Builders of large model aircraft, up to 20 kg, want landing gear that folds away in flight and stays rigid on rough grass strips. They need an electric retract unit: a self-contained actuator that swings one landing gear leg down and up, and holds it at both ends without power. The leg is sold separately. It has a plain 15 mm shank that needs at least 15 mm of grip, and carries a door bracket on four M2 screws on a 20 mm circle.

The aircraft's gear sequencer supplies 7.4 to 8.4 V over two wires (two pins, 2.54 mm apart). It reverses them to reverse the leg. It lets 0.2 s of inrush pass, then cuts off at 0.9 A. It reads no other signal. Dust, wet grass and vibration are normal. A later version will fold the other way and should share the frame.

| Item | Target or limit |
|---|---|
| Volume | 1,000 a year |
| Works cost | at most €70; special tooling at most €2,000 in all |
| Swing | 95° |
| Lift | 0.6 kg at 200 mm from the swing axis |
| Time for one swing | at most 7 s at 8.4 V |
| Ground loads, leg down | 600 N along the leg; 60 N sideways and 100 N drag at 200 mm |
| Free play of the held leg | at most 1° |
| Airframe screws | four M4, 40 mm across by 37 mm along |
| Clear width | 28 mm between the rails (first 55 mm of length), 36 mm beyond |
| Depth behind the rails' face | at most 36 mm |
| Length, with the lead's first bend | at most 125 mm |
| Length past the swing axis, away from the stowed leg | at most 30 mm |
| Mass without the leg | at most 170 g |

**Design reasoning**

**1. Lifting and landing differ by a factor of twenty**

Lifting needs 0.6 kg × 9.81 × 0.2 m = 1.18 N m. Drag on the ground gives 100 N × 0.2 m = 20 N m. The landing load adds 600 N × 5 mm = 3 N m, because the leg's axis stands 5 mm in front of the pivot (decision 3). A drive sized for 23 N m would be far too heavy, so the ground load must bypass it.

**2. The frame holds the leg, not the screw**

The simple layout is a motor-driven screw with its nut pinned to a 16 mm lever. On the ground the screw would then carry at least 23 N m / 16 mm = 1.4 kN. The thrust bearing that fits the housing is rated at 940 N static, so this layout loses.

Instead, the nut is a cross pin that lies in a fork on the trunnion, the block that holds the leg. Its ends ride in a cam slot in each side plate.

- Mid-slot is an arc of 16 mm radius about the pivot. Here the pin turns the trunnion.
- Each end runs straight outwards to 21 mm. Here the pin only slides along the fork. Ground load presses it on the slot's flank with 23 N m / 21 mm = 1.1 kN, half in each plate.
- Each lock ends in a 0.14 mm flat, square to the screw. The pin can shift to either flank and hardly moves the screw lengthwise.

The slot is 6.1 mm wide in the locks and 6.4 mm on the arc, where the pin bears on one wall only. The pin is 5.95 mm.

**3. The motor lies behind the stowed leg**

With the motor on the far side of the pivot, nearly 80 mm would stand where the brief allows 30. So the leg folds toward the motor, and only 24 mm of frame lies past the pivot. The pivot is 10 mm behind the flange's front face. Putting the leg 5 mm in front of it leaves about 3 mm between a 15 mm leg and the housing when stowed.

**4. The motor housing rocks**

The pin's path wanders 3.8 mm fore and aft. A fixed motor would need a nut that floats that far inside the fork, which means another sliding block. Hanging the housing on two pivots, 98 mm from the wide end, costs two stubs and 3.3° of rocking. The pivots are separate stubs because the lead leaves through the middle of the cap.

**5. Screw and gear motor**

- Force: 1.18 N m / 16 mm = 74 N at mid-arc. Where the arc starts to turn outwards, 36° from the middle, it is 74 / cos 36° = 91 N, or about 100 N with slot friction.
- Torque: an M4 × 0.7 thread has a lead angle of 3.6°. With a cautious friction of 0.17 on 60° flanks, 100 N × 1.77 mm × tan 14.7° = 0.046 N m. The thread cannot be driven backwards.
- Supply: a bought 16 mm planetary gear motor, 36:1, is rated at 0.06 N m. At 0.9 A it gives 0.9 × 3.65 mN m/A × 36 × 0.78 = 0.09 N m.
- Time: the stroke is 31 mm, or 44.2 turns. That takes 5.0 s at 530 rpm, and 6.2 s if it carried full load throughout at 430 rpm.

**6. A sprung stop replaces limit switches**

The sequencer sees only current, so the pin runs against the slot's end. A rigid stop would jam the thread. The screw's collar therefore sits between two 5 × 12 × 4 thrust ball bearings, each backed by two disc springs. I estimate a peak thrust of 280 N, or 350 N in fresh grease; the springs lie flat at 420 N. Pull goes into the nose and push into the tube's bulkhead. The gearbox shaft only turns the screw, through a tang that floats in a slot.

**7. The pivot**

The fork's 1.1 kN and the 600 N landing load meet at an angle and give about 1.6 kN on the axle. The side load tips the trunnion with 12 N m over bushes 12.4 mm apart, nearly 1 kN each. The worse bush sees at most 1.8 kN, against 7 kN for a flanged composite bush.

The 8 mm axle and three 5 mm spacers stand 1.2 mm deep in pockets in both plates. This lines up the two cam slots, which screws in clearance holes would not do.

**8. An 18 mm housing round a 16 mm gearbox**

The plates stand 20 mm apart, so the housing is 18 mm across. M17 × 0.5 joints leave a skirt about 0.5 mm thick. The thinnest wall under load is the tube's, 0.45 mm at the nose joint. At 350 N that is 350 / (π × 16.55 × 0.45) = 15 MPa, against about 240 MPa yield.

**9. The lead**

Two wires leave through a rubber boot in the cap and arch over, so that the housing can rock. A capacitor across the terminals suppresses brush noise.

**How each piece is made**

€2,000 of tooling rules out casting and forging dies for the metal parts, so everything made here is cut from bar.

- Side plates and trunnion: milled 7075-T6, anodised. The lock flanks are placed within 0.02 mm from the axle's pocket, which a bent sheet bracket would not hold.
- Axle: turned 7075-T6. Spacers and pivot collars: turned brass.
- Cap, tube and nose: turned 6061-T6. Each thrust seat is bored from the solid.
- Lead screw: turned 42CrMo4. Cross pin and guide bush: phosphor bronze, to run against it.
- Pivot stubs: turned stainless 303.
- Bought: gear motor, bearings, springs, bushes, screws, clips, boot, sleeve, capacitor, lead, plug and twist tie.

**Assembly**

1. Press the stubs and insulating sleeve into the cap, the collars onto the stubs, and the guide bush into the nose.
2. Slide the wired gear motor into the tube and drive its two face screws while the can still stands out. Screw on the cap, then fit and bond the boot.
3. Stand the actuator on its cap. Stack springs, bearing, screw, bearing and springs. Screw on the nose, then wind on the cross pin.
4. Press the bushes into the trunnion, add the clamp screw and lay the pin in the fork.
5. Screw the axle and spacers to the left plate, lower the mechanism over the axle, and close with the right plate and the E-clips.
6. Crimp the plug and cycle. Bearings, springs, screw, pin and pivot stubs are greased as they go in.

For service, one clamp screw, reached with the leg down, frees the leg's shank. Removing the right plate and the E-clips opens the mechanism.

**Check against the brief**

- Volume: met; no process needs more than 1,000 a year.
- Cost and tooling: not costed; to be done against €70 and €2,000 before release. Bar stock, a catalogue gear motor and the absence of switches and circuit board serve it.
- Swing: met, 95° between locks, which hold the leg without power.
- Lift: met by calculation, 0.046 N m needed against 0.06 rated. A dry screw would need about 0.07, above the rating but below cut-off.
- Time: met by calculation, 5.0 s, and 6.2 s at constant full load.
- Ground loads: to be tested. The bushes hold by calculation (decision 7), as do the axle, at 1.8 kN × 4.4 mm / 49 mm³ = 160 MPa against about 500, and, in shear, the pin, at 550 N / 27.8 mm² = 20 MPa against over 100; the pin's bending and its pressure on the slot's flanks, the leg's socket, only 1.5 mm thick in front, and the flange's ears are not worked out, and must be before the test.
- Play: 0.41° in the lock, 0.14° in the fork and 0.08° in the bushes make 0.63°. Met at nominal sizes only. I estimate 0.96° at worst tolerances, which leaves little to spare and isn't proved: only the lock flanks have a set tolerance yet. Those of pin, fork and axle must be set and summed, and that case and wear are to be tested.
- Airframe screws: met, 40 × 37 mm.
- Width: met, 26 mm between the rails and 30 mm over the pivot stubs. The loose lead is not counted, here or in the depth.
- Depth: met, 32 mm.
- Length: met, about 113 mm over the lead's bend, and 24 mm past the pivot.
- Mass: met by adding up the pieces, about 160 g against 170 g. The nominal figure of 144 g is too low and must be corrected. To be weighed.
- Door bracket: met, with four M2 holes on 20 mm.
- Leg: open. The socket takes 17 mm of shank, but the clamp's slit ends 14 mm down. The buyer must say whether all 15 mm of grip has to be clamped; if so, the slit must go deeper.
- Supply and plug: met, two wires and a 2.54 mm plug.
- Dust, wet and vibration: to be tested. Screw and slots are open and rely on grease; all screws and both housing joints are set with thread locker.
- Other folding direction: each plate has the spare spacer hole; that version is still to be proved.

A trade-off I accept: the housing skirts are thin.

Still open: I estimate that leaving a lock takes 0.06 N m, but up to 0.11 N m at worst. That is above the cut-off torque, so the unit depends on the sequencer's 0.2 s of inrush, which gives about 0.2 N m. Whether the thread comes free in that time must be worked out for 7.4 V, then tested.

design.py (build123d, millimetres) builds the pieces and their assembly, and ends with product, the parts list, where each made piece names the folder of its shop programs. Its other words: bodies: what moves as one, the first standing still; joins: how the copies of a body hold; joints: a tree, each at 0 in the pose drawn; flexible: thin and springy; loops: pins that close a linkage; couples: gears, screws, belts and cables; followers: pushed along until they touch; cables: drawn only; order: each copy with the way it comes from, and how far; show: about six seconds of the product at work; stands: false if it is held, hung or bolted down; mounted: what a wall, door or bench holds; along: threaded on before the wire is fixed; pushed: stays until it is moved on; part_of: the larger machine; in_place: wound, tied or threaded where it sits; yearly: how many are made in a year; spec: the ratings, loads, sizes and flows of such a product; drives: what moves each axis; tools: tool points with their payload; unit: two parts of one bought reducer or screw; tolerances: datums, sizes and fits that matter, by piece. Part 1 of 2:

FILE: design.py
"""Electric landing gear retract, 95 degrees, for a 15 mm strut."""

from math import atan2, cos, degrees, hypot, radians, sin, sqrt, tan

from build123d import *


# Frame: x across the plates, y back from the flange's front face, z from the wide end toward the motor
PLATE_T = 3
PLATE_GAP = 20
PLATE_L = 102
PLATE_DEPTH = 35
FLANGE_T = 3
FLANGE_L = 48
EAR_SPAN = 40  # the airframe's four M4 screws stand on 40 x 37
EAR_R = 5.5
EAR_HOLE = 4.2
EAR_BLEND = 5
HEEL_Y = 12  # from here the wide end slopes up to the rear edge
HEEL_RISE = 2.3
HEEL_R = 3
ARM_ROOT_W = 20.5
ARM_TIP_W = 12
ARM_R = 4
WINDOWS = ((48, 66), (70, 91))
WINDOW_RIM = 3.75
WINDOW_R = 3
EDGE = 0.2  # chamfer on the milled edges
PIVOT_Y, PIVOT_Z = 10, FLANGE_L / 2  # the trunnion's axis
HINGE_Y, HINGE_Z = PLATE_DEPTH - ARM_ROOT_W / 2, 98  # the housing's axis
FRONT_SPACER_Y, FRONT_SPACER_PITCH = 6.5, 35
REAR_SPACER_Y, REAR_SPACER_PITCH = 31.5, 36
SPACER_D = 5
SPACERS = [(FRONT_SPACER_Y, PIVOT_Z - FRONT_SPACER_PITCH / 2), *[(REAR_SPACER_Y, PIVOT_Z + way * REAR_SPACER_PITCH / 2) for way in (-1, 1)]]
SPARE_HOLE = (FRONT_SPACER_Y, PIVOT_Z + FRONT_SPACER_PITCH / 2)  # takes the front spacer where the leg folds the other way
FRAME_SCREWS = [*SPACERS, (PIVOT_Y, PIVOT_Z)]
POCKET = 1.2  # axle and spacers stand so deep in each plate, which lines the two cam slots up
SLIP = 0.03  # play of a pilot or journal in its hole
PRESS = 0.02  # interference of a bush or collar

# Cam slot: an arc about the pivot, which turns out into a radial lock at each end
SWING = 95
CAM_R = 16
CAM_NOSE_R, CAM_HEEL_R = 1, 7  # blends of the outer and the inner wall
LOCK_R = 21
ARC_W = 6.4  # here the pin bears on one wall only
LOCK_W = 6.1  # with fork and bushes, it leaves the locked leg less than 1 degree of play
LOCK_PLACE, LOCK_GAUGE_R = 0.02, 20.5  # each flank of a lock is held so close, and is gauged at this radius
PIN_D = 6
RUNNING_PLAY = 0.05

# Threads and countersunk screws (DIN 7991, DIN 965): diameter, pitch, head, rim of the head, hexagon key or Torx points, clearance hole
M2 = dict(d=2, pitch=0.4, head=3.8, rim=0.3, torx=1.75, hole=2.2)
M3 = dict(d=3, pitch=0.5, head=6, rim=0.2, key=2, hole=3.2)
M4 = dict(d=4, pitch=0.7, head=8, rim=0.3, torx=3.95, hole=4.2)
HEAD_PLAY = 0.1  # a head is this much smaller than its countersink
FRAME_SCREW_L = 8
CLAMP_SCREW_L = 18
MOTOR_SCREW_L, MOTOR_SCREW_SINK, MOTOR_SCREW_WAY = 4, 0.1, 4  # the heads lie below the face that the disc springs press on
END_THREAD, END_DRILL = 7.2, 9  # tapped depth and drilled depth in the spacers and the axle
LEAD_IN = 0.3

# Trunnion, about its pivot
SIDE_GAP = 0.2
BLOCK_W = PLATE_GAP - 2 * SIDE_GAP
BLOCK_FRONT, BLOCK_BACK, BLOCK_TOP = 14, 11, 23.5
SHOULDER_R, KNEE_R, THROAT_R = 5, 8, 4.5
FORK_W, FORK_L, FORK_R = 22.5, 23, 7
FORK_ROOT = CAM_R - 0.5
FORK_MOUTH_R = 0.8
SLIT_W, SLIT_FLOOR = 5, 8.5  # the lead screw's way through the fork
SLIT_RUN_OUT = 79  # slope of the slit's floor: it runs out into the clamp's cross slot, clear of the screw as the housing rocks forward
STRUT_D, STRUT_OFFSET = 15, 5  # socket for a 15 mm oleo strut
STRUT_DEPTH = 17
CLAMP_SLIT, CLAMP_SLIT_L, CLAMP_RELIEF = 3, 12.5, 9
CLAMP_Y, CLAMP_Z = 5.5, BLOCK_TOP - 6
DOOR_PCD, DOOR_THREAD, DOOR_DRILL = 20, 2.5, 3.6
AXLE_D = 8
BUSH_D, BUSH_L, BUSH_WALL, BUSH_FLANGE_D, BUSH_LEAD_IN, BUSH_JOINT = 10, 7.5, 1, 15, 0.6, 0.2
FLANGE_ROOM = 15.5
BUSH_LEDGE = PLATE_GAP / 2 - RUNNING_PLAY - BUSH_WALL

# Actuator: lengths along its axis
HOUSING_D = 18
CAP_L, CAP_CROWN = 12, 4  # the crown is what stands above the pivot
TUBE_L = 26.5
NOSE_L, NOSE_TAPER_L, NOSE_TAPER_D, NOSE_EDGE_L, NOSE_END_D = 15, 5.5, 14.4, 1.2, 11.6
NOSE_BLEND = 5
NOSE_WALL = 0.8
BOSS_L, BOSS_D, BOSS_END_D, BOSS_HOLE = 3, 7.6, 5.8, 4.4
JOINT_D, JOINT_PITCH, JOINT_THREAD = 17, 0.5, 2.8  # M17 x 0.5 between cap, tube and nose
JOINT_RUN_OUT = 1.5
CAP_SPIGOT, CAP_BORE, CAP_ROOM, CAP_NECK, CAP_ROOF = 3.7, 15.2, 5.7, 9, 1.5
SLEEVE_BORE, SLEEVE_L = 8, 4.8  # lines the cap's neck round the motor's terminals
TUBE_SPIGOT, TUBE_BORE, BULKHEAD_T = 5.5, 16.1, 1.6
SKIRT_PLAY = 0.04
SEAM = 0.1  # broken edge at the housing's seams
SCREW_L, SCREW_THREAD_L, SCREW_TIP = 56, 41.5, 0.5
SCREW_COLLAR_D, SCREW_COLLAR_L, JOURNAL_L = 8.5, 0.8, 4.8
DRIVE_SLOT_W, DRIVE_SLOT_L = 2.1, 3.8  # its floor stays clear of the tang when the disc springs lie flat
GUIDE_D, GUIDE_L = 5, 2.5  # bush that takes the screw's side load and shuts the nose against dirt
PIN_L = PLATE_GAP + 2 * PLATE_T
PIN_COLLAR_D, PIN_COLLAR_W, PIN_FLATS = 7.5, 4.7, 6.4
PIN_DIMPLE_D, PIN_DIMPLE = 2.5, 0.1
STUB_D, STUB_L = 3, 6  # what stands outside the cap
COLLAR_D, COLLAR_BORE = 5, 3.6
STUB_SHANK, STUB_PRESS, STUB_SHOULDER_D, STUB_SHOULDER_L = 4.5, 0.03, COLLAR_BORE + PRESS, 0.8
COLLAR_L = (PLATE_GAP - HOUSING_D) / 2 - RUNNING_PLAY
CLIP_GROOVE_D, CLIP_GROOVE_W, CLIP_D, CLIP_T = 2, 0.5, 5, 0.4  # JIS B 2805 size 2
BOOT_D, BOOT_TIP_D, BOOT_L = 4.2, 3.6, 3.5
BOOT_HOLE, BOOT_BARB, BOOT_GRIP = 3.5, 1, 0.15

# Sprung thrust seat: on each side of the screw's collar a thrust ball bearing F5-12M (940 N static) and two disc springs in series.
# The springs hold both bearings shut with 100 N, take up the length tolerances, and give as the pin comes home: the thrust peaks at
# 280 N (350 N in fresh grease), and 60 N mm free the thread again. They lie flat at 420 N.
THRUST_BORE, THRUST_D, THRUST_H, THRUST_WASHER_T, THRUST_FREE = 5, 12, 4, 1.2, 0.2
BALL_D, BALLS, CAGE_W, CAGE_T = 2, 9, 3, 0.6
DISC_D, DISC_BORE, DISC_T, DISC_FREE, DISC_PRELOAD = 10, 5.2, 0.5, 0.75, 0.05  # DIN 2093 A 10
THRUST_SEAT_D, DISC_SEAT_D = THRUST_D + 0.1, DISC_D + 0.2
DISC_LEAD_IN = 0.6  # centres the disc springs as the nose is screwed on, and as they return into their seat
DISC_H = DISC_FREE - DISC_PRELOAD
SPRING_L = 2 * DISC_H
THRUST_STACK = 2 * (SPRING_L + THRUST_H) + SCREW_COLLAR_L

# Gear motor: a 16 mm planetary gearbox (6 x 6, 78%) on a coreless 15 x 18 servo motor (4 ohm, 3.65 mN m/A; at 8.4 V it runs free at
# 21600 rpm and stalls at 7.5 mN m). It gives 530 rpm over a stroke, and 430 rpm at its rated 0.06 N m
GEARBOX_D, GEARBOX_L, GEAR_RATIO = 16, 14.8, 36
PILOT_D, PILOT_L, FACE_PCD, FACE_THREAD = 6, 1, 11, 3
SHAFT_D, SHAFT_L, TANG_W, TANG_L = 3, 5, 2, 3.5
GEAR_ROOM_D, GEAR_ROOM_FROM, GEAR_ROOM_TO = 13, 4, 13
MOTOR_D, MOTOR_L, MOTOR_WALL, MOTOR_BOSS_D, MOTOR_BOSS_L = 15, 18, 1, 3, 0.5
WINDING_D, WINDING_T, WINDING_L, AIR_GAP, SPINDLE_D, SUN_D, COMMUTATOR_D = 12.6, 0.55, 12, 0.2, 1.5, 2.6, 2.5
TERMINAL_SPAN, TERMINAL_L, TERMINAL_W, TERMINAL_T = 4.5, 2, 1.5, 0.3
CAPACITOR_D, CAPACITOR_T, CAPACITOR_AT, CAPACITOR_LEG, LEG_BEND = 3, 1.5, 2.4, 0.4, 0.6

# Lead
WIRE_D = 1.3
PLUG_PITCH, PLUG_L, CONTACT_W, CONTACT_L, HEADER_PIN = 2.54, 14, 1.6, 11, 0.64  # mates with a 2.54 mm pin header
PLUG_WALL, PLUG_MOUTH, LATCH_AT, LATCH_L = 1, 1, 8.4, 3.5
LEAD_TURN = 45  # the lead hangs in an upright plane through the actuator, turned so far from x
LEAD_DROP = ((10, 111.8, 0, 70), (24, 108.5, -38, 120), (30.7, 94, -88, 180), (30.5, 66, -89, 180), (32, 44, -78, 180))  # out, height, heading, twist
PLUG_AT, PLUG_TILT = (22, 48.5, -11), 16  # out, height, toward the front
PLUG_BEND = (8.4, 9.8)  # where the lead turns in: behind the plug, and below it
TIE_AT, HANK_LEAN = (37, 26, -4), 35
HANK_LOOPS = ((28, 22), (26.5, 20), (29.5, 23.5), (25, 18))  # how far each loop reaches above and below the tie
HANK_WAIST, HANK_BEND = 2.6, 4.8
TIE_WIRE, TIE_TURNS = 1.2, 4

# Where the actuator's parts lie, down from its pivot
CAP_SEAM = CAP_CROWN - CAP_L
NOSE_SEAM = CAP_SEAM - TUBE_L
SEAT_FLOOR = NOSE_SEAM - NOSE_L + NOSE_WALL
BULKHEAD = SEAT_FLOOR + THRUST_STACK
SCREW_HEAD = BULKHEAD - SPRING_L - THRUST_H + JOURNAL_L
GEARBOX_FACE = BULKHEAD + BULKHEAD_T
MOTOR_BACK = GEARBOX_FACE + GEARBOX_L + MOTOR_L

# The linkage
PIN_Y = PIVOT_Y + LOCK_R * cos(radians(SWING / 2))
PIN_STOWED_Z, PIN_OUT_Z = (PIVOT_Z + way * LOCK_R * sin(radians(SWING / 2)) for way in (-1, 1))
PIN_REACH = hypot(HINGE_Y - PIN_Y, HINGE_Z - PIN_STOWED_Z)
STROKE = PIN_REACH - hypot(HINGE_Y - PIN_Y, HINGE_Z - PIN_OUT_Z)
HOUSING_TILT = degrees(atan2(PIN_Y - HINGE_Y, HINGE_Z - PIN_STOWED_Z))
SCREW_TURNS = STROKE / M4["pitch"]

BELOW = (Align.CENTER, Align.CENTER, Align.MAX)
ABOVE = (Align.CENTER, Align.CENTER, Align.MIN)


def polar(radius, angle):
    return Vector(radius * cos(radians(angle)), radius * sin(radians(angle)))


def corner(sketch, point):
    """The corner of a sketch that lies nearest to a point."""
    return sketch.vertices().sort_by_distance((*point, 0)[:3])[0]


def half_section(*points):
    """The section of a round piece, as (diameter, z) points."""
    with BuildSketch(Plane.XZ) as section:
        Polygon(*[(d / 2, z) for d, z in points], align=None)
    return section.sketch


def countersink(screw, depth, sunk=0):
    """A countersunk clearance hole, from z = 0 down."""
    rim = screw["rim"] + sunk
    cone = rim + (screw["head"] - screw["hole"]) / 2
    with BuildPart() as hole:
        revolve(half_section((0, 0), (screw["head"], 0), (screw["head"], -rim), (screw["hole"], -cone), (screw["hole"], -depth), (0, -depth)), Axis.Z)
    return hole.part


def tapped_hole(screw, thread, drilled):
    """A blind tapped hole with its drill's point, from z = 0 down."""
    core = screw["d"] - screw["pitch"]
    point = core / 2 / tan(radians(59))
    with BuildPart() as hole:
        revolve(half_section((0, 0), (screw["d"], 0), (screw["d"], -thread), (core, -thread), (core, -drilled), (0, -drilled - point)), Axis.Z)
    return hole.part


# ---------------------------------------------------------------- frame


def arm_half_width(z):
    return (ARM_ROOT_W + (ARM_TIP_W - ARM_ROOT_W) * (z - FLANGE_L) / (PLATE_L - FLANGE_L)) / 2


def plate_outline():
    heel, tips = (PLATE_DEPTH, HEEL_RISE), [(HINGE_Y + way * ARM_TIP_W / 2, PLATE_L) for way in (1, -1)]
    root = (PLATE_DEPTH - ARM_ROOT_W, FLANGE_L)
    with BuildSketch() as outline:
        Polygon((0, 0), (HEEL_Y, 0), heel, (PLATE_DEPTH, FLANGE_L), *tips, root, (0, FLANGE_L), align=None)
        fillet(corner(outline, heel), HEEL_R)
        fillet([corner(outline, point) for point in (*tips, root)], ARM_R)
    return outline.sketch


def plate_window(low, high):
    with BuildSketch() as window:
        Polygon(*[(HINGE_Y + way * (arm_half_width(z) - WINDOW_RIM), z) for way, z in ((-1, low), (1, low), (1, high), (-1, high))], align=None)
        fillet(window.vertices(), WINDOW_R)
    return window.sketch


def in_lock(side, along, across):
    return Vector(PIVOT_Y, PIVOT_Z) + polar(along, side * SWING / 2) + polar(across, side * (SWING / 2 + 90))


def cam_slot():
    """The way of the cross pin: an arc about the trunnion's pivot, and a radial lock at each end.

    Each lock ends in a short flat that is square to the screw. The pin that stands home on it slides across to either flank without
    moving along the screw, so a landing load goes into the flank and not into the actuator.
    """
    outer, inner, half, seat = CAM_R + ARC_W / 2, CAM_R - ARC_W / 2, LOCK_W / 2, PIN_D / 2
    flat = Vector((half - seat) / sin(radians(SWING / 2)), 0)  # half its length
    noses = [in_lock(side, sqrt(outer**2 - half**2), -half) for side in (-1, 1)]
    heels = [in_lock(side, sqrt(inner**2 - half**2), half) for side in (-1, 1)]
    with BuildSketch() as slot:
        with BuildLine():
            ThreePointArc(noses[0], (PIVOT_Y + outer, PIVOT_Z), noses[1])
            ThreePointArc(heels[0], (PIVOT_Y + inner, PIVOT_Z), heels[1])
            for side, nose, heel in zip((-1, 1), noses, heels):
                home = in_lock(side, LOCK_R, 0) + (0, side * seat)
                end = Line(home + flat, home - flat)
                nose_side = RadiusArc(in_lock(side, LOCK_R, -seat) + flat, end @ 0, -side * seat)
                heel_side = RadiusArc(end @ 1, in_lock(side, LOCK_R, seat) - flat, -side * seat)
                Line(nose, nose_side @ 0)
                Line(heel_side @ 1, heel)
        make_face()
        fillet([corner(slot, nose) for nose in noses], CAM_NOSE_R)
        fillet([corner(slot, heel) for heel in heels], CAM_HEEL_R)
    return slot.sketch


EAR_X = (EAR_SPAN - PLATE_GAP) / 2
EARS = [(EAR_X, EAR_R), (EAR_X, FLANGE_L - EAR_R)]


def flange_outline():
    with BuildSketch() as outline:
        Rectangle(EAR_X, FLANGE_L, align=(Align.MIN, Align.MIN))
        with Locations(*EARS):
            Circle(EAR_R)
        fillet([corner(outline, (EAR_X, z)) for z in (2 * EAR_R, FLANGE_L - 2 * EAR_R)], EAR_BLEND)
    return outline.sketch


POCKETS = [*[(spot, SPACER_D) for spot in (*SPACERS, SPARE_HOLE)], ((PIVOT_Y, PIVOT_Z), AXLE_D)]


def pocket(d):
    """A flat seat with its lead-in, from z = 0 up."""
    with BuildPart() as seat:
        revolve(half_section((0, 0), (d + 2 * EDGE, 0), (d, EDGE), (d, POCKET), (0, POCKET)), Axis.Z)
    return seat.part


def make_right_plate():
    """Its inner face lies on x = 0, the flange's front face on y = 0."""
    outer = Plane.YZ.offset(PLATE_T)
    with BuildPart() as plate:
        with BuildSketch(Plane.YZ):
            add(plate_outline())
            add([plate_window(*window) for window in WINDOWS], mode=Mode.SUBTRACT)
            add(cam_slot(), mode=Mode.SUBTRACT)
            with Locations((HINGE_Y, HINGE_Z)):
                Circle(STUB_D / 2, mode=Mode.SUBTRACT)
        extrude(amount=PLATE_T)
        with BuildSketch(Plane.XZ):
            add(flange_outline())
            with Locations(*EARS):
                Circle(EAR_HOLE / 2, mode=Mode.SUBTRACT)
        extrude(amount=-FLANGE_T)
        sides = plate.faces().filter_by(Plane.YZ).sort_by(Axis.X)
        outside = [edge for edge in sides[1].edges() if edge.center().Y > FLANGE_T + EDGE]
        chamfer({*sides[0].edges(), *outside, *plate.faces().sort_by(Axis.Y)[0].edges()}, EDGE)
        with Locations(outer), Locations(*FRAME_SCREWS, SPARE_HOLE):
            add(countersink(M3, PLATE_T), mode=Mode.SUBTRACT)
        for spot, d in POCKETS:
            with Locations(Plane.YZ), Locations(spot):
                add(pocket(d), mode=Mode.SUBTRACT)
    return plate.part


def make_left_plate():
    with BuildPart() as plate:
        add(make_right_plate())
        mirror(about=Plane.YZ, mode=Mode.REPLACE)
    return plate.part


ROD_L = PLATE_GAP + 2 * POCKET


def tapped_rod(pocket_d):
    """A rod along z that bottoms in a pocket of each plate, with an M3 hole in each end."""
    with BuildPart() as rod:
        Cylinder((pocket_d - SLIP) / 2, ROD_L)
        chamfer(rod.edges().filter_by(GeomType.CIRCLE), EDGE)
        with Locations(Pos(0, 0, ROD_L / 2), Pos(0, 0, -ROD_L / 2) * Rot(180, 0, 0)):
            add(tapped_hole(M3, END_THREAD, END_DRILL), mode=Mode.SUBTRACT)
    return rod.part


def make_spacer():
    return tapped_rod(SPACER_D)


def make_axle():
    return tapped_rod(AXLE_D)


# ---------------------------------------------------------------- trunnion


def fork_point(along, across):
    return polar(along, -SWING / 2) + polar(across, 90 - SWING / 2)


def fork_blank():
    """The trunnion's side before its fork is opened."""
    lean = radians(SWING / 2)
    knee = (-BLOCK_FRONT, (BLOCK_FRONT * sin(lean) - FORK_W / 2) / cos(lean))
    throat = (BLOCK_BACK, (FORK_W / 2 - BLOCK_BACK * sin(lean)) / cos(lean))
    shoulder, prongs = (BLOCK_BACK, BLOCK_TOP), [fork_point(FORK_L, way * FORK_W / 2) for way in (-1, 1)]
    with BuildSketch() as outline:
        Polygon((-BLOCK_FRONT, BLOCK_TOP), knee, *prongs, throat, shoulder, align=None)
        for point, radius in ((knee, KNEE_R), (throat, THROAT_R), (shoulder, SHOULDER_R), (prongs[0], FORK_R), (prongs[1], FORK_R)):
            fillet(corner(outline, point), radius)
    return outline.sketch


def trunnion_outline():
    with BuildSketch() as outline:
        add(fork_blank())
        with Locations(fork_point(FORK_L, 0)):
            SlotCenterToCenter(2 * (FORK_L - FORK_ROOT), PIN_D, rotation=-SWING / 2, mode=Mode.SUBTRACT)
        fillet([corner(outline, fork_point(FORK_L, way * PIN_D / 2)) for way in (-1, 1)], FORK_MOUTH_R)
    return outline.sketch


def slit_floor(radius=SLIT_FLOOR, run=BLOCK_FRONT):
    """What the slit leaves of the fork: flat below the pivot, round it, and out through the back."""
    bend = polar(radius, SLIT_RUN_OUT - 90)
    with BuildLine() as floor:
        Line((-run, -radius), (0, -radius))
        RadiusArc((0, -radius), bend, -radius)
        Line(bend, bend + polar(run, SLIT_RUN_OUT))
    return floor.wire()


DOOR_HOLES = [(spot.X, spot.Y - STRUT_OFFSET) for spot in (polar(DOOR_PCD / 2, 45 + 90 * k) for k in range(4))]
RELIEF_Z = BLOCK_TOP - CLAMP_SLIT_L


def make_trunnion():
    """Its pivot is the x axis; the strut points along z."""
    top, side = Plane.XY.offset(BLOCK_TOP), Plane.YZ.offset(BLOCK_W / 2)
    with BuildPart() as block:
        with BuildSketch(Plane.YZ):
            add(trunnion_outline())
        extrude(amount=BLOCK_W / 2, both=True)
        chamfer([edge for face in block.faces().filter_by(Plane.YZ) for edge in face.edges()], EDGE)
        with BuildSketch(Plane.YZ):
            with BuildLine():
                floor, far = slit_floor(), 2 * FORK_L
                add(floor)
                Polyline(floor @ 1, (far, 0), (far, -far), (-BLOCK_FRONT, -far), floor @ 0)
            make_face()
        extrude(amount=SLIT_W / 2, both=True, mode=Mode.SUBTRACT)
        half = [(BUSH_D, BUSH_LEDGE - BUSH_WALL), (BUSH_D + 2 * BUSH_WALL, BUSH_LEDGE), (FLANGE_ROOM, BUSH_LEDGE), (FLANGE_ROOM, BLOCK_W / 2), (0, BLOCK_W / 2)]
        revolve(Rot(0, 90, 0) * half_section(*half, *[(d, -x) for d, x in reversed(half)]), Axis.X, mode=Mode.SUBTRACT)  # one bore for both bushes
        socket = half_section((0, 0), (STRUT_D + 2 * LEAD_IN, 0), (STRUT_D, -LEAD_IN), (STRUT_D, -STRUT_DEPTH), (0, -STRUT_DEPTH))
        revolve(Pos(0, -STRUT_OFFSET, BLOCK_TOP) * socket, Axis((0, -STRUT_OFFSET, 0), (0, 0, 1)), mode=Mode.SUBTRACT)
        with Locations(top), Locations(*DOOR_HOLES):
            add(tapped_hole(M2, DOOR_THREAD, DOOR_DRILL), mode=Mode.SUBTRACT)
        with BuildSketch(Plane.XZ.offset(STRUT_OFFSET)):
            with Locations((0, RELIEF_Z)):
                SlotOverall(CLAMP_RELIEF, CLAMP_SLIT)
                Rectangle(CLAMP_SLIT, CLAMP_SLIT_L, align=(Align.CENTER, Align.MIN))
        extrude(amount=-STRUT_OFFSET - BLOCK_BACK, mode=Mode.SUBTRACT)  # lets the socket close
        with Locations(side), Locations((CLAMP_Y, CLAMP_Z)):
            add(countersink(M4, BLOCK_W / 2), mode=Mode.SUBTRACT)
            Cylinder(M4["d"] / 2, BLOCK_W, align=BELOW, mode=Mode.SUBTRACT)
    return block.part


# ---------------------------------------------------------------- actuator

JOINT_CORE = JOINT_D - JOINT_PITCH
SKIRT_D = JOINT_D + SKIRT_PLAY


def joint_socket(spigot):
    """The skirt that centres a spigot of that length, its thread and the run-out, as (diameter, depth)."""
    skirt, thread_end = spigot - JOINT_THREAD + LEAD_IN, spigot + JOINT_PITCH
    return [(SKIRT_D + 2 * SEAM, 0), (SKIRT_D, SEAM), (SKIRT_D, skirt), (JOINT_D, skirt), (JOINT_D, thread_end), (JOINT_CORE, thread_end), (JOINT_CORE, spigot + JOINT_RUN_OUT)]


def thrust_seat(mouth, floor):
    """The bore in which a thrust bearing's housing washer slides, and below it the one for its disc springs, as (diameter, depth)."""
    step = floor - 2 * DISC_T
    return [(THRUST_SEAT_D + 2 * LEAD_IN, mouth), (THRUST_SEAT_D, mouth + LEAD_IN), (THRUST_SEAT_D, step),
            (DISC_SEAT_D + 2 * DISC_LEAD_IN, step), (DISC_SEAT_D, step + DISC_LEAD_IN), (DISC_SEAT_D, floor)]


def make_cap():
    """Its seam lies on z = 0, its pivot along x."""
    roof = CAP_L - CAP_ROOF
    with BuildPart() as cap:
        revolve(half_section(
            (BOOT_HOLE, CAP_L), (HOUSING_D - 2 * LEAD_IN, CAP_L), (HOUSING_D, CAP_L - LEAD_IN), (HOUSING_D, SEAM), (HOUSING_D - 2 * SEAM, 0),
            (JOINT_D, 0), (JOINT_D, LEAD_IN - CAP_SPIGOT), (JOINT_D - 2 * LEAD_IN, -CAP_SPIGOT),
            (CAP_BORE, -CAP_SPIGOT), (CAP_BORE, CAP_ROOM), (CAP_NECK, CAP_ROOM), (CAP_NECK, roof), (BOOT_HOLE, roof)), Axis.Z)
        with BuildSketch(Plane.YZ), Locations((0, -CAP_SEAM)):
            Circle(STUB_D / 2)
        extrude(amount=HOUSING_D, both=True, mode=Mode.SUBTRACT)
    return cap.part


MOTOR_SCREWS = [(way * FACE_PCD / 2, 0) for way in (1, -1)]
TUBE_SEAT = BULKHEAD - NOSE_SEAM + TUBE_SPIGOT  # depth from the spigot's end
SCREW_WAY = dict(M2, head=MOTOR_SCREW_WAY, rim=M2["rim"] + TUBE_SEAT + MOTOR_SCREW_SINK - (MOTOR_SCREW_WAY - M2["head"]) / 2)


def make_tube():
    """Its seam with the nose lies on z = 0."""
    floor = GEARBOX_FACE - NOSE_SEAM
    with BuildPart() as tube:
        revolve(half_section(
            (HOUSING_D, TUBE_L), (HOUSING_D, SEAM), (HOUSING_D - 2 * SEAM, 0),
            (JOINT_D, 0), (JOINT_D, LEAD_IN - TUBE_SPIGOT), (JOINT_D - 2 * LEAD_IN, -TUBE_SPIGOT),
            *[(d, depth - TUBE_SPIGOT) for d, depth in thrust_seat(0, TUBE_SEAT)], (PILOT_D, floor - BULKHEAD_T), (PILOT_D, floor), (TUBE_BORE, floor),
            (TUBE_BORE, TUBE_L - CAP_SPIGOT - JOINT_RUN_OUT - LEAD_IN), *[(d, TUBE_L - depth) for d, depth in reversed(joint_socket(CAP_SPIGOT))]), Axis.Z)
        with Locations(Pos(0, 0, -TUBE_SPIGOT) * Rot(180, 0, 0)), Locations(*MOTOR_SCREWS):
            add(countersink(SCREW_WAY, TUBE_SEAT + BULKHEAD_T), mode=Mode.SUBTRACT)
    return tube.part


NOSE_SEAT = NOSE_L - NOSE_WALL
NOSE_BORE = [*thrust_seat(TUBE_SPIGOT + JOINT_RUN_OUT, NOSE_SEAT), (GUIDE_D, NOSE_SEAT), (GUIDE_D, NOSE_SEAT + GUIDE_L), (BOSS_HOLE, NOSE_SEAT + GUIDE_L)]


def make_nose():
    """Its seam with the tube lies on z = 0."""
    with BuildPart() as nose:
        revolve(half_section(
            (HOUSING_D, 0), (HOUSING_D, NOSE_TAPER_L - NOSE_L), (NOSE_TAPER_D, NOSE_EDGE_L - NOSE_L), (NOSE_END_D, -NOSE_L),
            (BOSS_D, -NOSE_L), (BOSS_END_D, -NOSE_L - BOSS_L), (BOSS_HOLE, -NOSE_L - BOSS_L),
            *[(d, -depth) for d, depth in reversed([*joint_socket(TUBE_SPIGOT), *NOSE_BORE])]), Axis.Z)
        fillet(nose.edges().filter_by(GeomType.CIRCLE).group_by(SortBy.RADIUS)[-1].sort_by(Axis.Z)[0], NOSE_BLEND)
    return nose.part


def make_guide_bush():
    with BuildPart() as bush:
        add(ring(GUIDE_D + PRESS, M4["d"], GUIDE_L))
        chamfer(bush.edges().filter_by(GeomType.CIRCLE).group_by(Axis.Z)[0].sort_by(SortBy.RADIUS)[-1], EDGE)
    return bush.part


SCREW_JOURNAL, SCREW_SHANK, SCREW_HEAD_L = THRUST_BORE - SLIP, M4["d"] - SLIP, 2 * JOURNAL_L + SCREW_COLLAR_L


def make_lead_screw():
    """Its head's end face lies on z = 0."""
    journal, thread_end = SCREW_JOURNAL, SCREW_THREAD_L - SCREW_L
    with BuildPart() as screw:
        revolve(half_section(
            (0, 0), (journal - 2 * EDGE, 0), (journal, -EDGE), (journal, -JOURNAL_L), (SCREW_COLLAR_D, -JOURNAL_L),
            (SCREW_COLLAR_D, JOURNAL_L - SCREW_HEAD_L), (journal, JOURNAL_L - SCREW_HEAD_L), (journal, EDGE - SCREW_HEAD_L), (journal - 2 * EDGE, -SCREW_HEAD_L),
            (SCREW_SHANK, -SCREW_HEAD_L), (SCREW_SHANK, thread_end), (M4["d"], thread_end),
            (M4["d"], SCREW_TIP - SCREW_L), (M4["d"] - 2 * SCREW_TIP, -SCREW_L), (0, -SCREW_L)), Axis.Z)
        Box(DRIVE_SLOT_W, SCREW_COLLAR_D, DRIVE_SLOT_L, align=BELOW, mode=Mode.SUBTRACT)  # the gearbox's tang floats in it and takes no thrust
    return screw.part


def make_cross_pin():
    """The screw's nut: it lies along x, and the screw passes along z."""
    with BuildPart() as pin:
        Cylinder((PIN_D - RUNNING_PLAY) / 2, PIN_L, rotation=(0, 90, 0))
        chamfer(pin.edges().filter_by(GeomType.CIRCLE), LEAD_IN)
        Cylinder(PIN_COLLAR_D / 2, PIN_COLLAR_W, rotation=(0, 90, 0))  # centres it in the fork's slit
        Box(PIN_L, PIN_COLLAR_D, PIN_FLATS, mode=Mode.INTERSECT)
        Hole(M4["d"] / 2)
        with Locations(Plane.YZ.offset(PIN_L / 2), Plane.ZY.offset(PIN_L / 2)):
            Cylinder(PIN_DIMPLE_D / 2, PIN_DIMPLE, align=BELOW, mode=Mode.SUBTRACT)
    return pin.part


GROOVE_Z = (PLATE_GAP - HOUSING_D) / 2 + PLATE_T + RUNNING_PLAY


def make_pivot_stub():
    """Its shoulder stops on the cap at z = 0."""
    shank, journal = STUB_D + STUB_PRESS, STUB_D - RUNNING_PLAY
    with BuildPart() as stub:
        revolve(half_section(
            (0, -STUB_SHANK), (shank - 2 * LEAD_IN, -STUB_SHANK), (shank, LEAD_IN - STUB_SHANK), (shank, 0), (STUB_SHOULDER_D, 0),
            (STUB_SHOULDER_D, STUB_SHOULDER_L), (journal, STUB_SHOULDER_L), (journal, GROOVE_Z), (CLIP_GROOVE_D, GROOVE_Z),
            (CLIP_GROOVE_D, GROOVE_Z + CLIP_GROOVE_W), (journal, GROOVE_Z + CLIP_GROOVE_W), (journal, STUB_L - LEAD_IN), (journal - 2 * LEAD_IN, STUB_L), (0, STUB_L)), Axis.Z)
    return stub.part


def ring(outside, bore, length):
    with BuildPart() as part:
        Cylinder(outside / 2, length, align=ABOVE)
        Hole(bore / 2)
    return part.part


def make_pivot_collar():
    """It is pressed on the stub's shoulder, its lead-in toward the cap."""
    with BuildPart() as collar:
        add(ring(COLLAR_D, COLLAR_BORE, COLLAR_L))
        chamfer(collar.edges().filter_by(GeomType.CIRCLE).group_by(Axis.Z)[0].sort_by(SortBy.RADIUS)[0], SEAM)
    return collar.part


# ---------------------------------------------------------------- bought parts


def countersunk_screw(screw, length):
    """The top of its head lies on z = 0."""
    head, d = screw["head"] - HEAD_PLAY, screw["d"]
    rim = screw["rim"] + HEAD_PLAY / 2
    with BuildPart() as part:
        revolve(half_section((0, 0), (head, 0), (head, -rim), (d, -head_height(screw)), (d, d / 10 - length), (d * 0.8, -length), (0, -length)), Axis.Z)
        with BuildSketch() as socket:
            if "torx" in screw:
                Circle(screw["torx"] / 2)
                with PolarLocations(0.53 * screw["torx"], 6):
                    Circle(0.17 * screw["torx"], mode=Mode.SUBTRACT)
                fillet(socket.vertices(), 0.06 * screw["torx"])
            else:
                RegularPolygon(screw["key"] / 2, 6, major_radius=False)
        extrude(amount=-0.4 * d, mode=Mode.SUBTRACT)
    return part.part


def head_height(screw):
    return screw["rim"] + (screw["head"] - screw["d"]) / 2


def make_frame_screw():
    return countersunk_screw(M3, FRAME_SCREW_L)


def make_clamp_screw():
    return countersunk_screw(M4, CLAMP_SCREW_L)


def make_motor_screw():
    return countersunk_screw(M2, MOTOR_SCREW_L)


def make_trunnion_bush():
    """Its flange seats on z = 0."""
    outside, end = BUSH_D + PRESS, BUSH_WALL - BUSH_L
    with BuildPart() as bush:
        revolve(half_section(
            (AXLE_D, BUSH_WALL), (BUSH_FLANGE_D, BUSH_WALL), (BUSH_FLANGE_D, 0), (outside, 0),
            (outside, end + BUSH_LEAD_IN), (outside - 2 * BUSH_LEAD_IN * tan(radians(20)), end), (AXLE_D, end)), Axis.Z)
        fillet(bush.edges().filter_by(GeomType.CIRCLE).group_by(Axis.Z)[-1].sort_by(SortBy.RADIUS)[0], 0.9 * BUSH_WALL)
        Box(BUSH_FLANGE_D, BUSH_JOINT, 2 * BUSH_L, align=(Align.MIN, Align.CENTER, Align.CENTER), mode=Mode.SUBTRACT)  # the rolled strip's joint
    return bush.part


BALL_CIRCLE_R = (THRUST_BORE + THRUST_D) / 4


def thrust_washer(bore, outside, z):
    """A grooved washer that stands on z; the bearing's back lies on z = 0."""
    with BuildPart() as washer:
        with Locations((0, 0, z)):
            add(ring(outside, bore, THRUST_WASHER_T))
        chamfer(washer.edges().filter_by(GeomType.CIRCLE), SEAM)
        with Locations((0, 0, THRUST_H / 2)):
            Torus(BALL_CIRCLE_R, 0.51 * BALL_D, mode=Mode.SUBTRACT)
    return washer.part


def make_thrust_housing_washer():
    return thrust_washer(THRUST_BORE + THRUST_FREE, THRUST_D, 0)


def make_thrust_shaft_washer():
    return thrust_washer(THRUST_BORE, THRUST_D - THRUST_FREE, THRUST_H - THRUST_WASHER_T)


def make_thrust_balls():
    with BuildPart() as balls:
        with BuildSketch(Plane.XY.offset(THRUST_H / 2)):
            Circle(BALL_CIRCLE_R + CAGE_W / 2)
            Circle(BALL_CIRCLE_R - CAGE_W / 2, mode=Mode.SUBTRACT)
        extrude(amount=CAGE_T / 2, both=True)
        with Locations((0, 0, THRUST_H / 2)), PolarLocations(BALL_CIRCLE_R, BALLS):
            Sphere(BALL_D / 2)
    return balls.part


def make_disc_spring():
    """As fitted, pressed down from its free height; its outer edge stands on z = 0."""
    with BuildPart() as disc:
        revolve(half_section((DISC_D, 0), (DISC_D, DISC_T), (DISC_BORE, DISC_H), (DISC_BORE, DISC_H - DISC_T)), Axis.Z)
    return disc.part


def make_insulating_sleeve():
    return ring(CAP_NECK + PRESS, SLEEVE_BORE, SLEEVE_L)


def make_e_clip():
    with BuildPart() as clip:
        with BuildSketch():
            Circle(CLIP_D / 2)
            Circle(CLIP_GROOVE_D * 0.8, mode=Mode.SUBTRACT)
            with PolarLocations(0, 3, 180):
                Rectangle(CLIP_GROOVE_D, CLIP_GROOVE_D * 0.4, align=(Align.MIN, Align.CENTER))  # the three lugs
            Circle(CLIP_GROOVE_D / 2, mode=Mode.SUBTRACT)
            Polygon((0, 0), polar(CLIP_D, -50), (CLIP_D, 0), polar(CLIP_D, 50), align=None, mode=Mode.SUBTRACT)
        extrude(amount=CLIP_T)
    return clip.part


FACE_HOLES = [(spot.X, spot.Y) for spot in (polar(FACE_PCD / 2, 90 * k) for k in range(4))]


def make_gearbox():
    """Its front face lies on z = 0, from which all parts of the gear motor are measured."""
    with BuildPart() as box:
        Cylinder(GEARBOX_D / 2, GEARBOX_L, align=ABOVE)
        chamfer(box.edges().filter_by(GeomType.CIRCLE), LEAD_IN)
        Cylinder((PILOT_D - RUNNING_PLAY) / 2, PILOT_L, align=BELOW)
        Hole((SHAFT_D + RUNNING_PLAY) / 2)
        with Locations((0, 0, GEAR_ROOM_FROM)):
            Cylinder(GEAR_ROOM_D / 2, GEAR_ROOM_TO - GEAR_ROOM_FROM, align=ABOVE, mode=Mode.SUBTRACT)
            Cylinder(SUN_D / 2 + LEAD_IN, GEARBOX_L, align=ABOVE, mode=Mode.SUBTRACT)
        with Locations(*FACE_HOLES):
            Cylinder(M2["d"] / 2, FACE_THREAD, align=ABOVE, mode=Mode.SUBTRACT)
    return box.part


SUN_FROM = GEAR_ROOM_TO - 3


def make_gearbox_output():
    with BuildPart() as output:
        with Locations((0, 0, -SHAFT_L)):
            Cylinder(SHAFT_D / 2, SHAFT_L + GEAR_ROOM_TO - SEAM, align=ABOVE)
            with GridLocations(TANG_W + SHAFT_D, 0, 2, 1):
                Box(SHAFT_D, SHAFT_D, TANG_L, align=ABOVE, mode=Mode.SUBTRACT)
        chamfer(output.edges().filter_by(GeomType.LINE).group_by(Axis.Z)[0], LEAD_IN)
        with Locations((0, 0, GEAR_ROOM_FROM + SEAM)):
            Cylinder(GEAR_ROOM_D / 2 - SEAM, GEAR_ROOM_TO - GEAR_ROOM_FROM - 2 * SEAM, align=ABOVE)
        with Locations((0, 0, SUN_FROM - SEAM)):
            Cylinder(SUN_D / 2 + SEAM, GEARBOX_L, align=ABOVE, mode=Mode.SUBTRACT)
    return output.part


MOTOR_END = GEARBOX_L + MOTOR_L
WINDING_FROM = GEARBOX_L + 2
WINDING_TO = WINDING_FROM + WINDING_L
HUB_FROM = WINDING_TO - 1
COMMUTATOR_TO = MOTOR_END - 1.5


def make_motor_can():
    """The magnet stands inside the winding."""
    room, magnet, bearing = MOTOR_D - 2 * MOTOR_WALL, WINDING_D - 2 * (WINDING_T + AIR_GAP), SPINDLE_D + RUNNING_PLAY
    with BuildPart() as can:
        revolve(half_section(
            (bearing, GEARBOX_L), (MOTOR_D, GEARBOX_L), (MOTOR_D, MOTOR_END), (MOTOR_BOSS_D, MOTOR_END), (MOTOR_BOSS_D, MOTOR_END + MOTOR_BOSS_L), (0, MOTOR_END + MOTOR_BOSS_L),
            (0, MOTOR_END), (bearing, MOTOR_END), (bearing, COMMUTATOR_TO + AIR_GAP), (room, COMMUTATOR_TO + AIR_GAP), (room, WINDING_FROM - AIR_GAP),
            (magnet, WINDING_FROM - AIR_GAP), (magnet, HUB_FROM - AIR_GAP), (bearing, HUB_FROM - AIR_GAP)), Axis.Z)
        with Locations((0, 0, MOTOR_END)), GridLocations(0, TERMINAL_SPAN, 1, 2):
            Box(TERMINAL_W, TERMINAL_T, TERMINAL_L, align=ABOVE)
    return can.part


def make_motor_rotor():
    """A self-supporting cup of wire on its hub, with commutator, spindle and sun gear."""
    with BuildPart() as rotor:
        with Locations((0, 0, WINDING_FROM)):
            add(ring(WINDING_D, WINDING_D - 2 * WINDING_T, WINDING_L))
        steps = ((WINDING_D, HUB_FROM, WINDING_TO), (SPINDLE_D, SUN_FROM, MOTOR_END - AIR_GAP), (SUN_D, SUN_FROM, GEAR_ROOM_TO), (COMMUTATOR_D, WINDING_TO, COMMUTATOR_TO))
        for d, start, end in steps:
            with Locations((0, 0, start)):
                Cylinder(d / 2, end - start, align=ABOVE)
    return rotor.part


def make_capacitor():
    """A disc that stands beside the motor's terminals, with a leg to each."""
    with BuildPart() as capacitor:
        with Locations((CAPACITOR_AT, 0, 0)):
            Cylinder(CAPACITOR_D / 2, CAPACITOR_T, rotation=(0, 90, 0))
        fillet(capacitor.edges().filter_by(GeomType.CIRCLE), CAPACITOR_T / 3)
        for way in (-1, 1):
            with BuildLine() as path:
                FilletPolyline((CAPACITOR_AT, way * CAPACITOR_D / 4), (CAPACITOR_AT, way * TERMINAL_SPAN / 2), (TERMINAL_W / 2, way * TERMINAL_SPAN / 2), radius=LEG_BEND)
            with BuildSketch(Plane(path.wire() @ 0, z_dir=path.wire() % 0)):
                Circle(CAPACITOR_LEG / 2)
            sweep(path=path.wire())
    return capacitor.part


def make_boot():
    """It stands on the cap at z = 0."""
    with BuildPart() as boot:
        revolve(half_section((0, BOOT_L), (BOOT_TIP_D, BOOT_L), (BOOT_D, 0), (BOOT_HOLE, 0), (BOOT_HOLE, -CAP_ROOF), (BOOT_D, -CAP_ROOF), (BOOT_HOLE - LEAD_IN, -CAP_ROOF - BOOT_BARB), (0, -CAP_ROOF - BOOT_BARB)), Axis.Z)
        with BuildSketch():
            SlotCenterToCenter(WIRE_D, WIRE_D - BOOT_GRIP, rotation=90)  # grips the pair
        extrude(amount=BOOT_L, both=True, mode=Mode.SUBTRACT)
    return boot.part


def make_plug():
    """The wires enter at x = 0."""
    with BuildPart() as plug:
        Box(PLUG_L, 2 * PLUG_PITCH, PLUG_PITCH, align=(Align.MAX, Align.CENTER, Align.CENTER))
        with GridLocations(0, PLUG_PITCH, 1, 2):
            Box(PLUG_L - PLUG_WALL, CONTACT_W, CONTACT_W, align=(Align.MAX, Align.CENTER, Align.CENTER), mode=Mode.SUBTRACT)
            Box(PLUG_L, PLUG_MOUTH, PLUG_MOUTH, align=(Align.MAX, Align.CENTER, Align.CENTER), mode=Mode.SUBTRACT)
            with Locations((-LATCH_AT, 0, 0)):
                Box(LATCH_L, CONTACT_W, PLUG_PITCH, align=BELOW, mode=Mode.SUBTRACT)  # latch window
    return plug.part


def make_plug_contact():
    with BuildPart() as contact:
        with BuildSketch(Plane.YZ.offset(PLUG_WALL - PLUG_L)):
            Rectangle(CONTACT_W, CONTACT_W)
        extrude(amount=CONTACT_L)
        with BuildSketch(Plane.YZ.offset(PLUG_WALL - PLUG_L)):
            Rectangle(HEADER_PIN, HEADER_PIN)
        extrude(amount=CONTACT_L / 2, mode=Mode.SUBTRACT)
    return contact.part


def make_twist_tie():
    pitch = TIE_WIRE + SEAM
    with BuildPart() as tie:
        with BuildLine():
            turns = Helix(pitch, TIE_TURNS * pitch, HANK_WAIST + WIRE_D + TIE_WIRE / 2, center=(0, 0, -TIE_TURNS * pitch / 2))
        with BuildSketch(Plane(turns @ 0, z_dir=turns % 0)):
            Circle(TIE_WIRE / 2)
        sweep(path=turns, is_frenet=True)
    return tie.part


# ---------------------------------------------------------------- places

TRUNNION = Pos(0, PIVOT_Y, PIVOT_Z)
ACTUATOR = Pos(0, HINGE_Y, HINGE_Z) * Rot(HOUSING_TILT, 0, 0)
LEAD = Pos(0, HINGE_Y, 0) * Rot(0, 0, LEAD_TURN) * Rot(90, 0, 0)
HANK = LEAD * Pos(*TIE_AT) * Rot(0, 0, HANK_LEAN) * Rot(-90, 0, 0)
PLUG = LEAD * Pos(*PLUG_AT) * Rot(0, 0, PLUG_TILT)
OUTWARD = (Rot(0, 90, 0), Rot(0, -90, 0))  # turn z toward the right plate, and toward the left one


def on_axis(z):
    return ACTUATOR * Pos(0, 0, z)


def both_sides(place, x):
    return [place * turn * Pos(0, 0, x) for turn in OUTWARD]

if __name__ == "__main__":
    frame_screw, spacer, stub, collar, clip, motor_screw = make_frame_screw(), make_spacer(), make_pivot_stub(), make_pivot_collar(), make_e_clip(), make_motor_screw()
    bush, disc, contact = make_trunnion_bush(), make_disc_spring(), make_plug_contact()
    housing_washer, balls, shaft_washer = make_thrust_housing_washer(), make_thrust_balls(), make_thrust_shaft_washer()
    spring_seats = [on_axis(BULKHEAD) * Rot(180, 0, 0), on_axis(SEAT_FLOOR)]
    bearing_seats = [seat * Pos(0, 0, SPRING_L) for seat in spring_seats]
    assembly = Compound(children=[
        Pos(PLATE_GAP / 2, 0, 0) * make_right_plate(),  # Right plate-1
        Pos(-PLATE_GAP / 2, 0, 0) * make_left_plate(),  # Left plate-1
        *[Pos(0, y, z) * OUTWARD[0] * spacer for y, z in SPACERS],  # Spacer
        TRUNNION * OUTWARD[0] * make_axle(),  # Axle-1
        *[place * frame_screw for y, z in FRAME_SCREWS for place in both_sides(Pos(0, y, z), PLATE_GAP / 2 + PLATE_T)],  # Frame screw
        *[place * Rot(0, 0, 90) * bush for place in both_sides(TRUNNION, BUSH_LEDGE)],  # Trunnion bush
        TRUNNION * make_trunnion(),  # Trunnion-1
        TRUNNION * Pos(BLOCK_W / 2, CLAMP_Y, CLAMP_Z) * OUTWARD[0] * make_clamp_screw(),  # Clamp screw-1
        on_axis(CAP_SEAM) * make_cap(),  # Cap-1
        on_axis(NOSE_SEAM) * make_tube(),  # Tube-1
        on_axis(NOSE_SEAM) * make_nose(),  # Nose-1
        on_axis(SEAT_FLOOR - GUIDE_L) * make_guide_bush(),  # Guide bush-1
        on_axis(CAP_CROWN - CAP_ROOF - SLEEVE_L) * make_insulating_sleeve(),  # Insulating sleeve-1
        *[place * stub for place in both_sides(ACTUATOR, HOUSING_D / 2)],  # Pivot stub
        *[place * collar for place in both_sides(ACTUATOR, HOUSING_D / 2)],  # Pivot collar
        *[place * Rot(0, 0, 90) * clip for place in both_sides(ACTUATOR, HOUSING_D / 2 + GROOVE_Z)],  # E-clip
        on_axis(CAP_CROWN) * make_boot(),  # Boot-1
        on_axis(GEARBOX_FACE) * make_gearbox(),  # Gearbox-1
        on_axis(GEARBOX_FACE) * make_gearbox_output(),  # Gearbox output-1
        on_axis(GEARBOX_FACE) * make_motor_can(),  # Motor can-1
        on_axis(GEARBOX_FACE) * make_motor_rotor(),  # Motor rotor-1
        on_axis(MOTOR_BACK + CAPACITOR_D / 2 + EDGE) * make_capacitor(),  # Capacitor-1
        *[on_axis(BULKHEAD + MOTOR_SCREW_SINK) * Pos(x, y) * Rot(180, 0, 0) * motor_screw for x, y in MOTOR_SCREWS],  # Motor screw
        on_axis(SCREW_HEAD) * make_lead_screw(),  # Lead screw-1
        *[place * disc for seat, bearing in zip(spring_seats, bearing_seats) for place in (seat, bearing * Rot(180, 0, 0))],  # Disc spring
        *[place * housing_washer for place in bearing_seats],  # Thrust housing washer
        *[place * balls for place in bearing_seats],  # Thrust balls
        *[place * shaft_washer for place in bearing_seats],  # Thrust shaft washer
        on_axis(-PIN_REACH) * make_cross_pin(),  # Cross pin-1
        PLUG * make_plug(),  # Plug-1
        *[PLUG * Pos(0, way * PLUG_PITCH / 2) * contact for way in (1, -1)],  # Plug contact
        HANK * make_twist_tie(),  # Twist tie-1
    ])


def thread(male, d, pitch, start, end):
    return {"male": male, "d": d, "pitch": pitch, "from": list(start), "to": list(end)}


def screw_thread(screw, length):
    return [thread(True, screw["d"], screw["pitch"], (0, 0, -head_height(screw)), (0, 0, -length))]


def spigot_thread(spigot):
    return thread(True, JOINT_D, JOINT_PITCH, (0, 0, -spigot), (0, 0, JOINT_THREAD - spigot))


def socket_thread(mouth, spigot):
    return thread(False, JOINT_D, JOINT_PITCH, *[(0, 0, mouth - depth) for d, depth in joint_socket(spigot) if d == JOINT_D])


def point(place):
    return list(place.position)


def copies(name, count):
    return [f"{name}-{k + 1}" for k in range(count)]


def plate_tolerances(hand):
    """The flanks of both locks are placed from the pockets of the axle and a rear spacer."""
    flanks = [in_lock(side, LOCK_GAUGE_R, way * LOCK_W / 2) for side in (-1, 1) for way in (-1, 1)]
    datums = [[hand * POCKET, PIVOT_Y, PIVOT_Z + (AXLE_D + M3["hole"]) / 4], [hand * POCKET / 2, PIVOT_Y, PIVOT_Z + AXLE_D / 2], [hand * POCKET / 2, SPACERS[-1][0], SPACERS[-1][1] + SPACER_D / 2]]
    return {"general": "ISO 2768-mK", "datums": datums, "features": [{"at": [hand * PLATE_T / 2, spot.X, spot.Y], "place": LOCK_PLACE} for spot in flanks]}


def leg_cycle(seconds, steps=24):
    """Out and back at an even speed of the screw, with the housing rocking as the middle of the cam slot leads the pin."""
    corners = [in_lock(side, CAM_R, 0) for side in (-1, 1)]
    with BuildLine() as middle:
        Line(in_lock(-1, LOCK_R, 0), corners[0])
        ThreePointArc(corners[0], (PIVOT_Y + CAM_R, PIVOT_Z), corners[1])
        Line(corners[1], in_lock(1, LOCK_R, 0))
        fillet([corner(middle, spot) for spot in corners], (CAM_NOSE_R + CAM_HEEL_R) / 2)
    spots = sorted((middle.wire() @ (k / steps) - (HINGE_Y, HINGE_Z) for k in range(steps + 1)), key=lambda spot: spot.Y)
    poses = [{"screw": 360 * (PIN_REACH - spot.length) / M4["pitch"], "rock": degrees(atan2(spot.X, -spot.Y)) - HOUSING_TILT} for spot in spots]
    poses += poses[-2::-1]
    return [{"move": end, "seconds": seconds * abs(end["screw"] - start["screw"]) / (360 * SCREW_TURNS), "steady": True} for start, end in zip(poses, poses[1:])]


def wire(side):
    """One wire of the bonded pair: from its motor terminal through the boot, down into the hank, and to its contact."""
    half, way = side * WIRE_D / 2, []

    def passes(body, place, at, heading):
        start = (place * Pos(*at)).position
        way.append([body, list(start), list(((place * Pos(*at) * Pos(*heading)).position - start).normalized())])

    passes("housing", ACTUATOR, (0, side * (TERMINAL_SPAN - TERMINAL_T - WIRE_D) / 2, MOTOR_BACK + MOTOR_BOSS_L + SEAM), (0, 0, 1))
    for z in (CAP_CROWN - CAP_ROOF - BOOT_BARB, CAP_CROWN + BOOT_L):
        passes("housing", ACTUATOR, (0, half, z), (0, 0, 1))
    for out, height, heading, twist in LEAD_DROP:
        passes("frame", LEAD * Pos(out, height) * Rot(0, 0, heading) * Rot(-twist, 0, 0), (0, -half, 0), (1, 0, 0))
    for k, reaches in enumerate(HANK_LOOPS):
        for end, reach in ((-1, reaches[1]), (1, reaches[0]))[:1 if k == len(HANK_LOOPS) - 1 else 2]:
            loop = HANK * Rot(0, 0, 45 * k + 11 * end - 30)
            passes("frame", loop, (-end * HANK_WAIST, half, 0), (0, 0, end))
            passes("frame", loop, (-end * HANK_BEND, half, end * (reach - HANK_BEND)), (0, 0, end))
            passes("frame", loop, (0, half, end * reach), (end, 0, 0))
            passes("frame", loop, (end * HANK_BEND, half, end * (reach - HANK_BEND)), (0, 0, -end))
    passes("frame", HANK, (half, 0, 0), (0, 0, 1))
    passes("frame", PLUG, (PLUG_BEND[0] + half, -PLUG_BEND[1], 0), (0, 1, 0))
    for x in (0, CONTACT_L + PLUG_WALL - PLUG_L):
        passes("frame", PLUG, (x, side * PLUG_PITCH / 2, 0), (-1, 0, 0))
    return way


UP = list(on_axis(1).position - ACTUATOR.position)  # along the actuator, toward its cap
DOWN = [-v for v in UP]
RIGHT, LEFT = [1, 0, 0], [-1, 0, 0]
WHEEL = [0, PIVOT_Y - STRUT_OFFSET, PIVOT_Z + 200]  # at the end of a 200 mm strut, which is sold apart
GEAR_MOTOR = "planetary gear motor 16 mm, 36:1, coreless, 8.4 V, 600 rpm, 0.06 N m, 0.65 A, shaft with two flats"
THRUST_BEARING = "grooved thrust ball bearing F5-12M, 5 x 12 x 4, greased"
SERVO_PLUG = "two-pole crimp plug, 2.54 mm pitch, 3 A"
ANODISED = "satin silver anodised aluminium"

product = {
    "name": "Electric landing gear retract, 95 degrees",
    "yearly": 1000,
    "part_of": "model aircraft",
    "stands": False,
    "mounted": ["Right plate-1", "Left plate-1"],
    "pieces": {
        "Right plate": {"folder": "right_plate", "material": "aluminium 7075-T6", "finish": ANODISED},
        "Left plate": {"folder": "left_plate", "material": "aluminium 7075-T6", "finish": ANODISED},
        "Spacer": {"folder": "spacer", "material": "brass C360", "finish": "brass"},
        "Axle": {"folder": "axle", "material": "aluminium 7075-T6", "finish": ANODISED},
        "Trunnion": {"folder": "trunnion", "material": "aluminium 7075-T6", "finish": ANODISED},
        "Cap": {"folder": "cap", "material": "aluminium 6061-T6", "finish": ANODISED,
                "threads": [spigot_thread(CAP_SPIGOT)]},
        "Tube": {"folder": "tube", "material": "aluminium 6061-T6", "finish": ANODISED,
                 "threads": [socket_thread(TUBE_L, CAP_SPIGOT), spigot_thread(TUBE_SPIGOT)]},
        "Nose": {"folder": "nose", "material": "aluminium 6061-T6", "finish": ANODISED,
                 "threads": [socket_thread(0, TUBE_SPIGOT)]},
        "Pivot stub": {"folder": "pivot_stub", "material": "stainless steel 303", "finish": "stainless steel"},
        "Pivot collar": {"folder": "pivot_collar", "material": "brass C360", "finish": "brass"},
        "Guide bush": {"folder": "guide_bush", "material": "phosphor bronze", "finish": "bronze"},
        "Lead screw": {"folder": "lead_screw", "material": "alloy steel 42CrMo4", "finish": "blackened steel",
                       "threads": [thread(True, M4["d"], M4["pitch"], (0, 0, -SCREW_L), (0, 0, SCREW_THREAD_L - SCREW_L))]},
        "Cross pin": {"folder": "cross_pin", "material": "phosphor bronze", "finish": "nickel",
                      "threads": [thread(False, M4["d"], M4["pitch"], (0, 0, PIN_FLATS / 2), (0, 0, -PIN_FLATS / 2))]},
        "Frame screw": {"bought": "countersunk socket screw DIN 7991 M3x8, 10.9", "material": "steel", "finish": "blackened steel", "grams": 0.5, "threads": screw_thread(M3, FRAME_SCREW_L)},
        "Clamp screw": {"bought": "countersunk Torx screw DIN 7991 M4x18, A2", "material": "stainless steel", "finish": "stainless steel", "grams": 2, "threads": screw_thread(M4, CLAMP_SCREW_L)},
        "Motor screw": {"bought": "countersunk Torx screw DIN 965 M2x4, A2", "material": "stainless steel", "finish": "stainless steel", "grams": 0.12, "threads": screw_thread(M2, MOTOR_SCREW_L)},
        "Trunnion bush": {"bought": "flanged composite bush 8 x 10 x 7.5, flange 15", "material": "mild steel strip with sintered bronze and PTFE lining", "finish": "tin-plated steel", "grams": 2.33},
        "Thrust housing washer": {"bought": THRUST_BEARING, "material": "bearing steel 100Cr6", "finish": "ground steel", "grams": 0.8},
        "Thrust balls": {"bought": THRUST_BEARING, "material": "bearing steel 100Cr6", "finish": "bright steel", "grams": 0.5},
        "Thrust shaft washer": {"bought": THRUST_BEARING, "material": "bearing steel 100Cr6", "finish": "ground steel", "grams": 0.8},
        "Disc spring": {"bought": "disc spring DIN 2093 A, 10 x 5.2 x 0.5, 325 N", "material": "spring steel 51CrV4", "finish": "phosphated, dark grey", "grams": 0.22, "flexible": True},
        "Insulating sleeve": {"bought": "insulating sleeving, silicone, 8 x 9, cut to length", "material": "silicone", "finish": "white rubber", "grams": 0.08},
        "E-clip": {"bought": "E-clip JIS B 2805, size 2", "material": "spring steel", "finish": "blackened steel", "grams": 0.03, "flexible": True},
        "Gearbox": {"bought": GEAR_MOTOR, "material": "steel", "finish": "blackened steel", "grams": 9,
                    "threads": [thread(False, M2["d"], M2["pitch"], (x, y, 0), (x, y, FACE_THREAD)) for x, y in FACE_HOLES]},
        "Gearbox output": {"bought": GEAR_MOTOR, "material": "steel", "finish": "steel", "grams": 5},
        "Motor can": {"bought": GEAR_MOTOR, "material": "steel", "finish": "zinc steel", "grams": 12.5},
        "Motor rotor": {"bought": GEAR_MOTOR, "material": "steel and copper", "finish": "copper", "grams": 1.8},
        "Capacitor": {"bought": "ceramic disc capacitor 100 nF 50 V", "material": "ceramic", "finish": "#c8822d plastic", "grams": 0.1},
        "Boot": {"bought": "strain relief boot for a flat twin lead 2.6 x 1.3, 3.5 mm hole", "material": "rubber", "finish": "black rubber", "grams": 0.06},
        "Plug": {"bought": SERVO_PLUG, "material": "PA6", "finish": "black plastic", "grams": 0.15},
        "Plug contact": {"bought": SERVO_PLUG, "material": "phosphor bronze", "finish": "brass", "grams": 0.08},
        "Twist tie": {"bought": "twist tie, plastic-coated wire 1.2 x 120", "material": "PVC", "finish": "black plastic", "grams": 0.3, "flexible": True},
    },
    "tolerances": {"Right plate": plate_tolerances(1), "Left plate": plate_tolerances(-1)},
    "bodies": {
        "frame": ["Right plate-1", "Left plate-1"],
        "housing": ["Cap-1", "Tube-1", "Nose-1", "Guide bush-1", "Insulating sleeve-1", "Boot-1", "Gearbox-1", "Motor can-1", "Capacitor-1", *copies("Motor screw", 2),
                    *copies("Disc spring", 4), *copies("Thrust housing washer", 2), *copies("Thrust balls", 2), *copies("Pivot stub", 2), *copies("Pivot collar", 2), *copies("E-clip", 2)],
        "rotor": ["Motor rotor-1"],
        "screw": ["Lead screw-1", "Gearbox output-1", *copies("Thrust shaft washer", 2)],
        "nut": ["Cross pin-1"],
        "trunnion": ["Trunnion-1", "Clamp screw-1", *copies("Trunnion bush", 2)],
    },
    "joins": [  # all screws and both housing joints are also set with thread locker
        *[[name, "Trunnion-1", "press"] for name in copies("Trunnion bush", 2)],
        *[[name, "Cap-1", "press"] for name in (*copies("Pivot stub", 2), "Insulating sleeve-1")],
        *[[collar, stub, "press"] for collar, stub in zip(copies("Pivot collar", 2), copies("Pivot stub", 2))],
        *[[clip, stub, "snap"] for clip, stub in zip(copies("E-clip", 2), copies("Pivot stub", 2))],
        ["Guide bush-1", "Nose-1", "press"],
        ["Boot-1", "Cap-1", "snap"],
        ["Capacitor-1", "Motor can-1", "solder"],
    ],
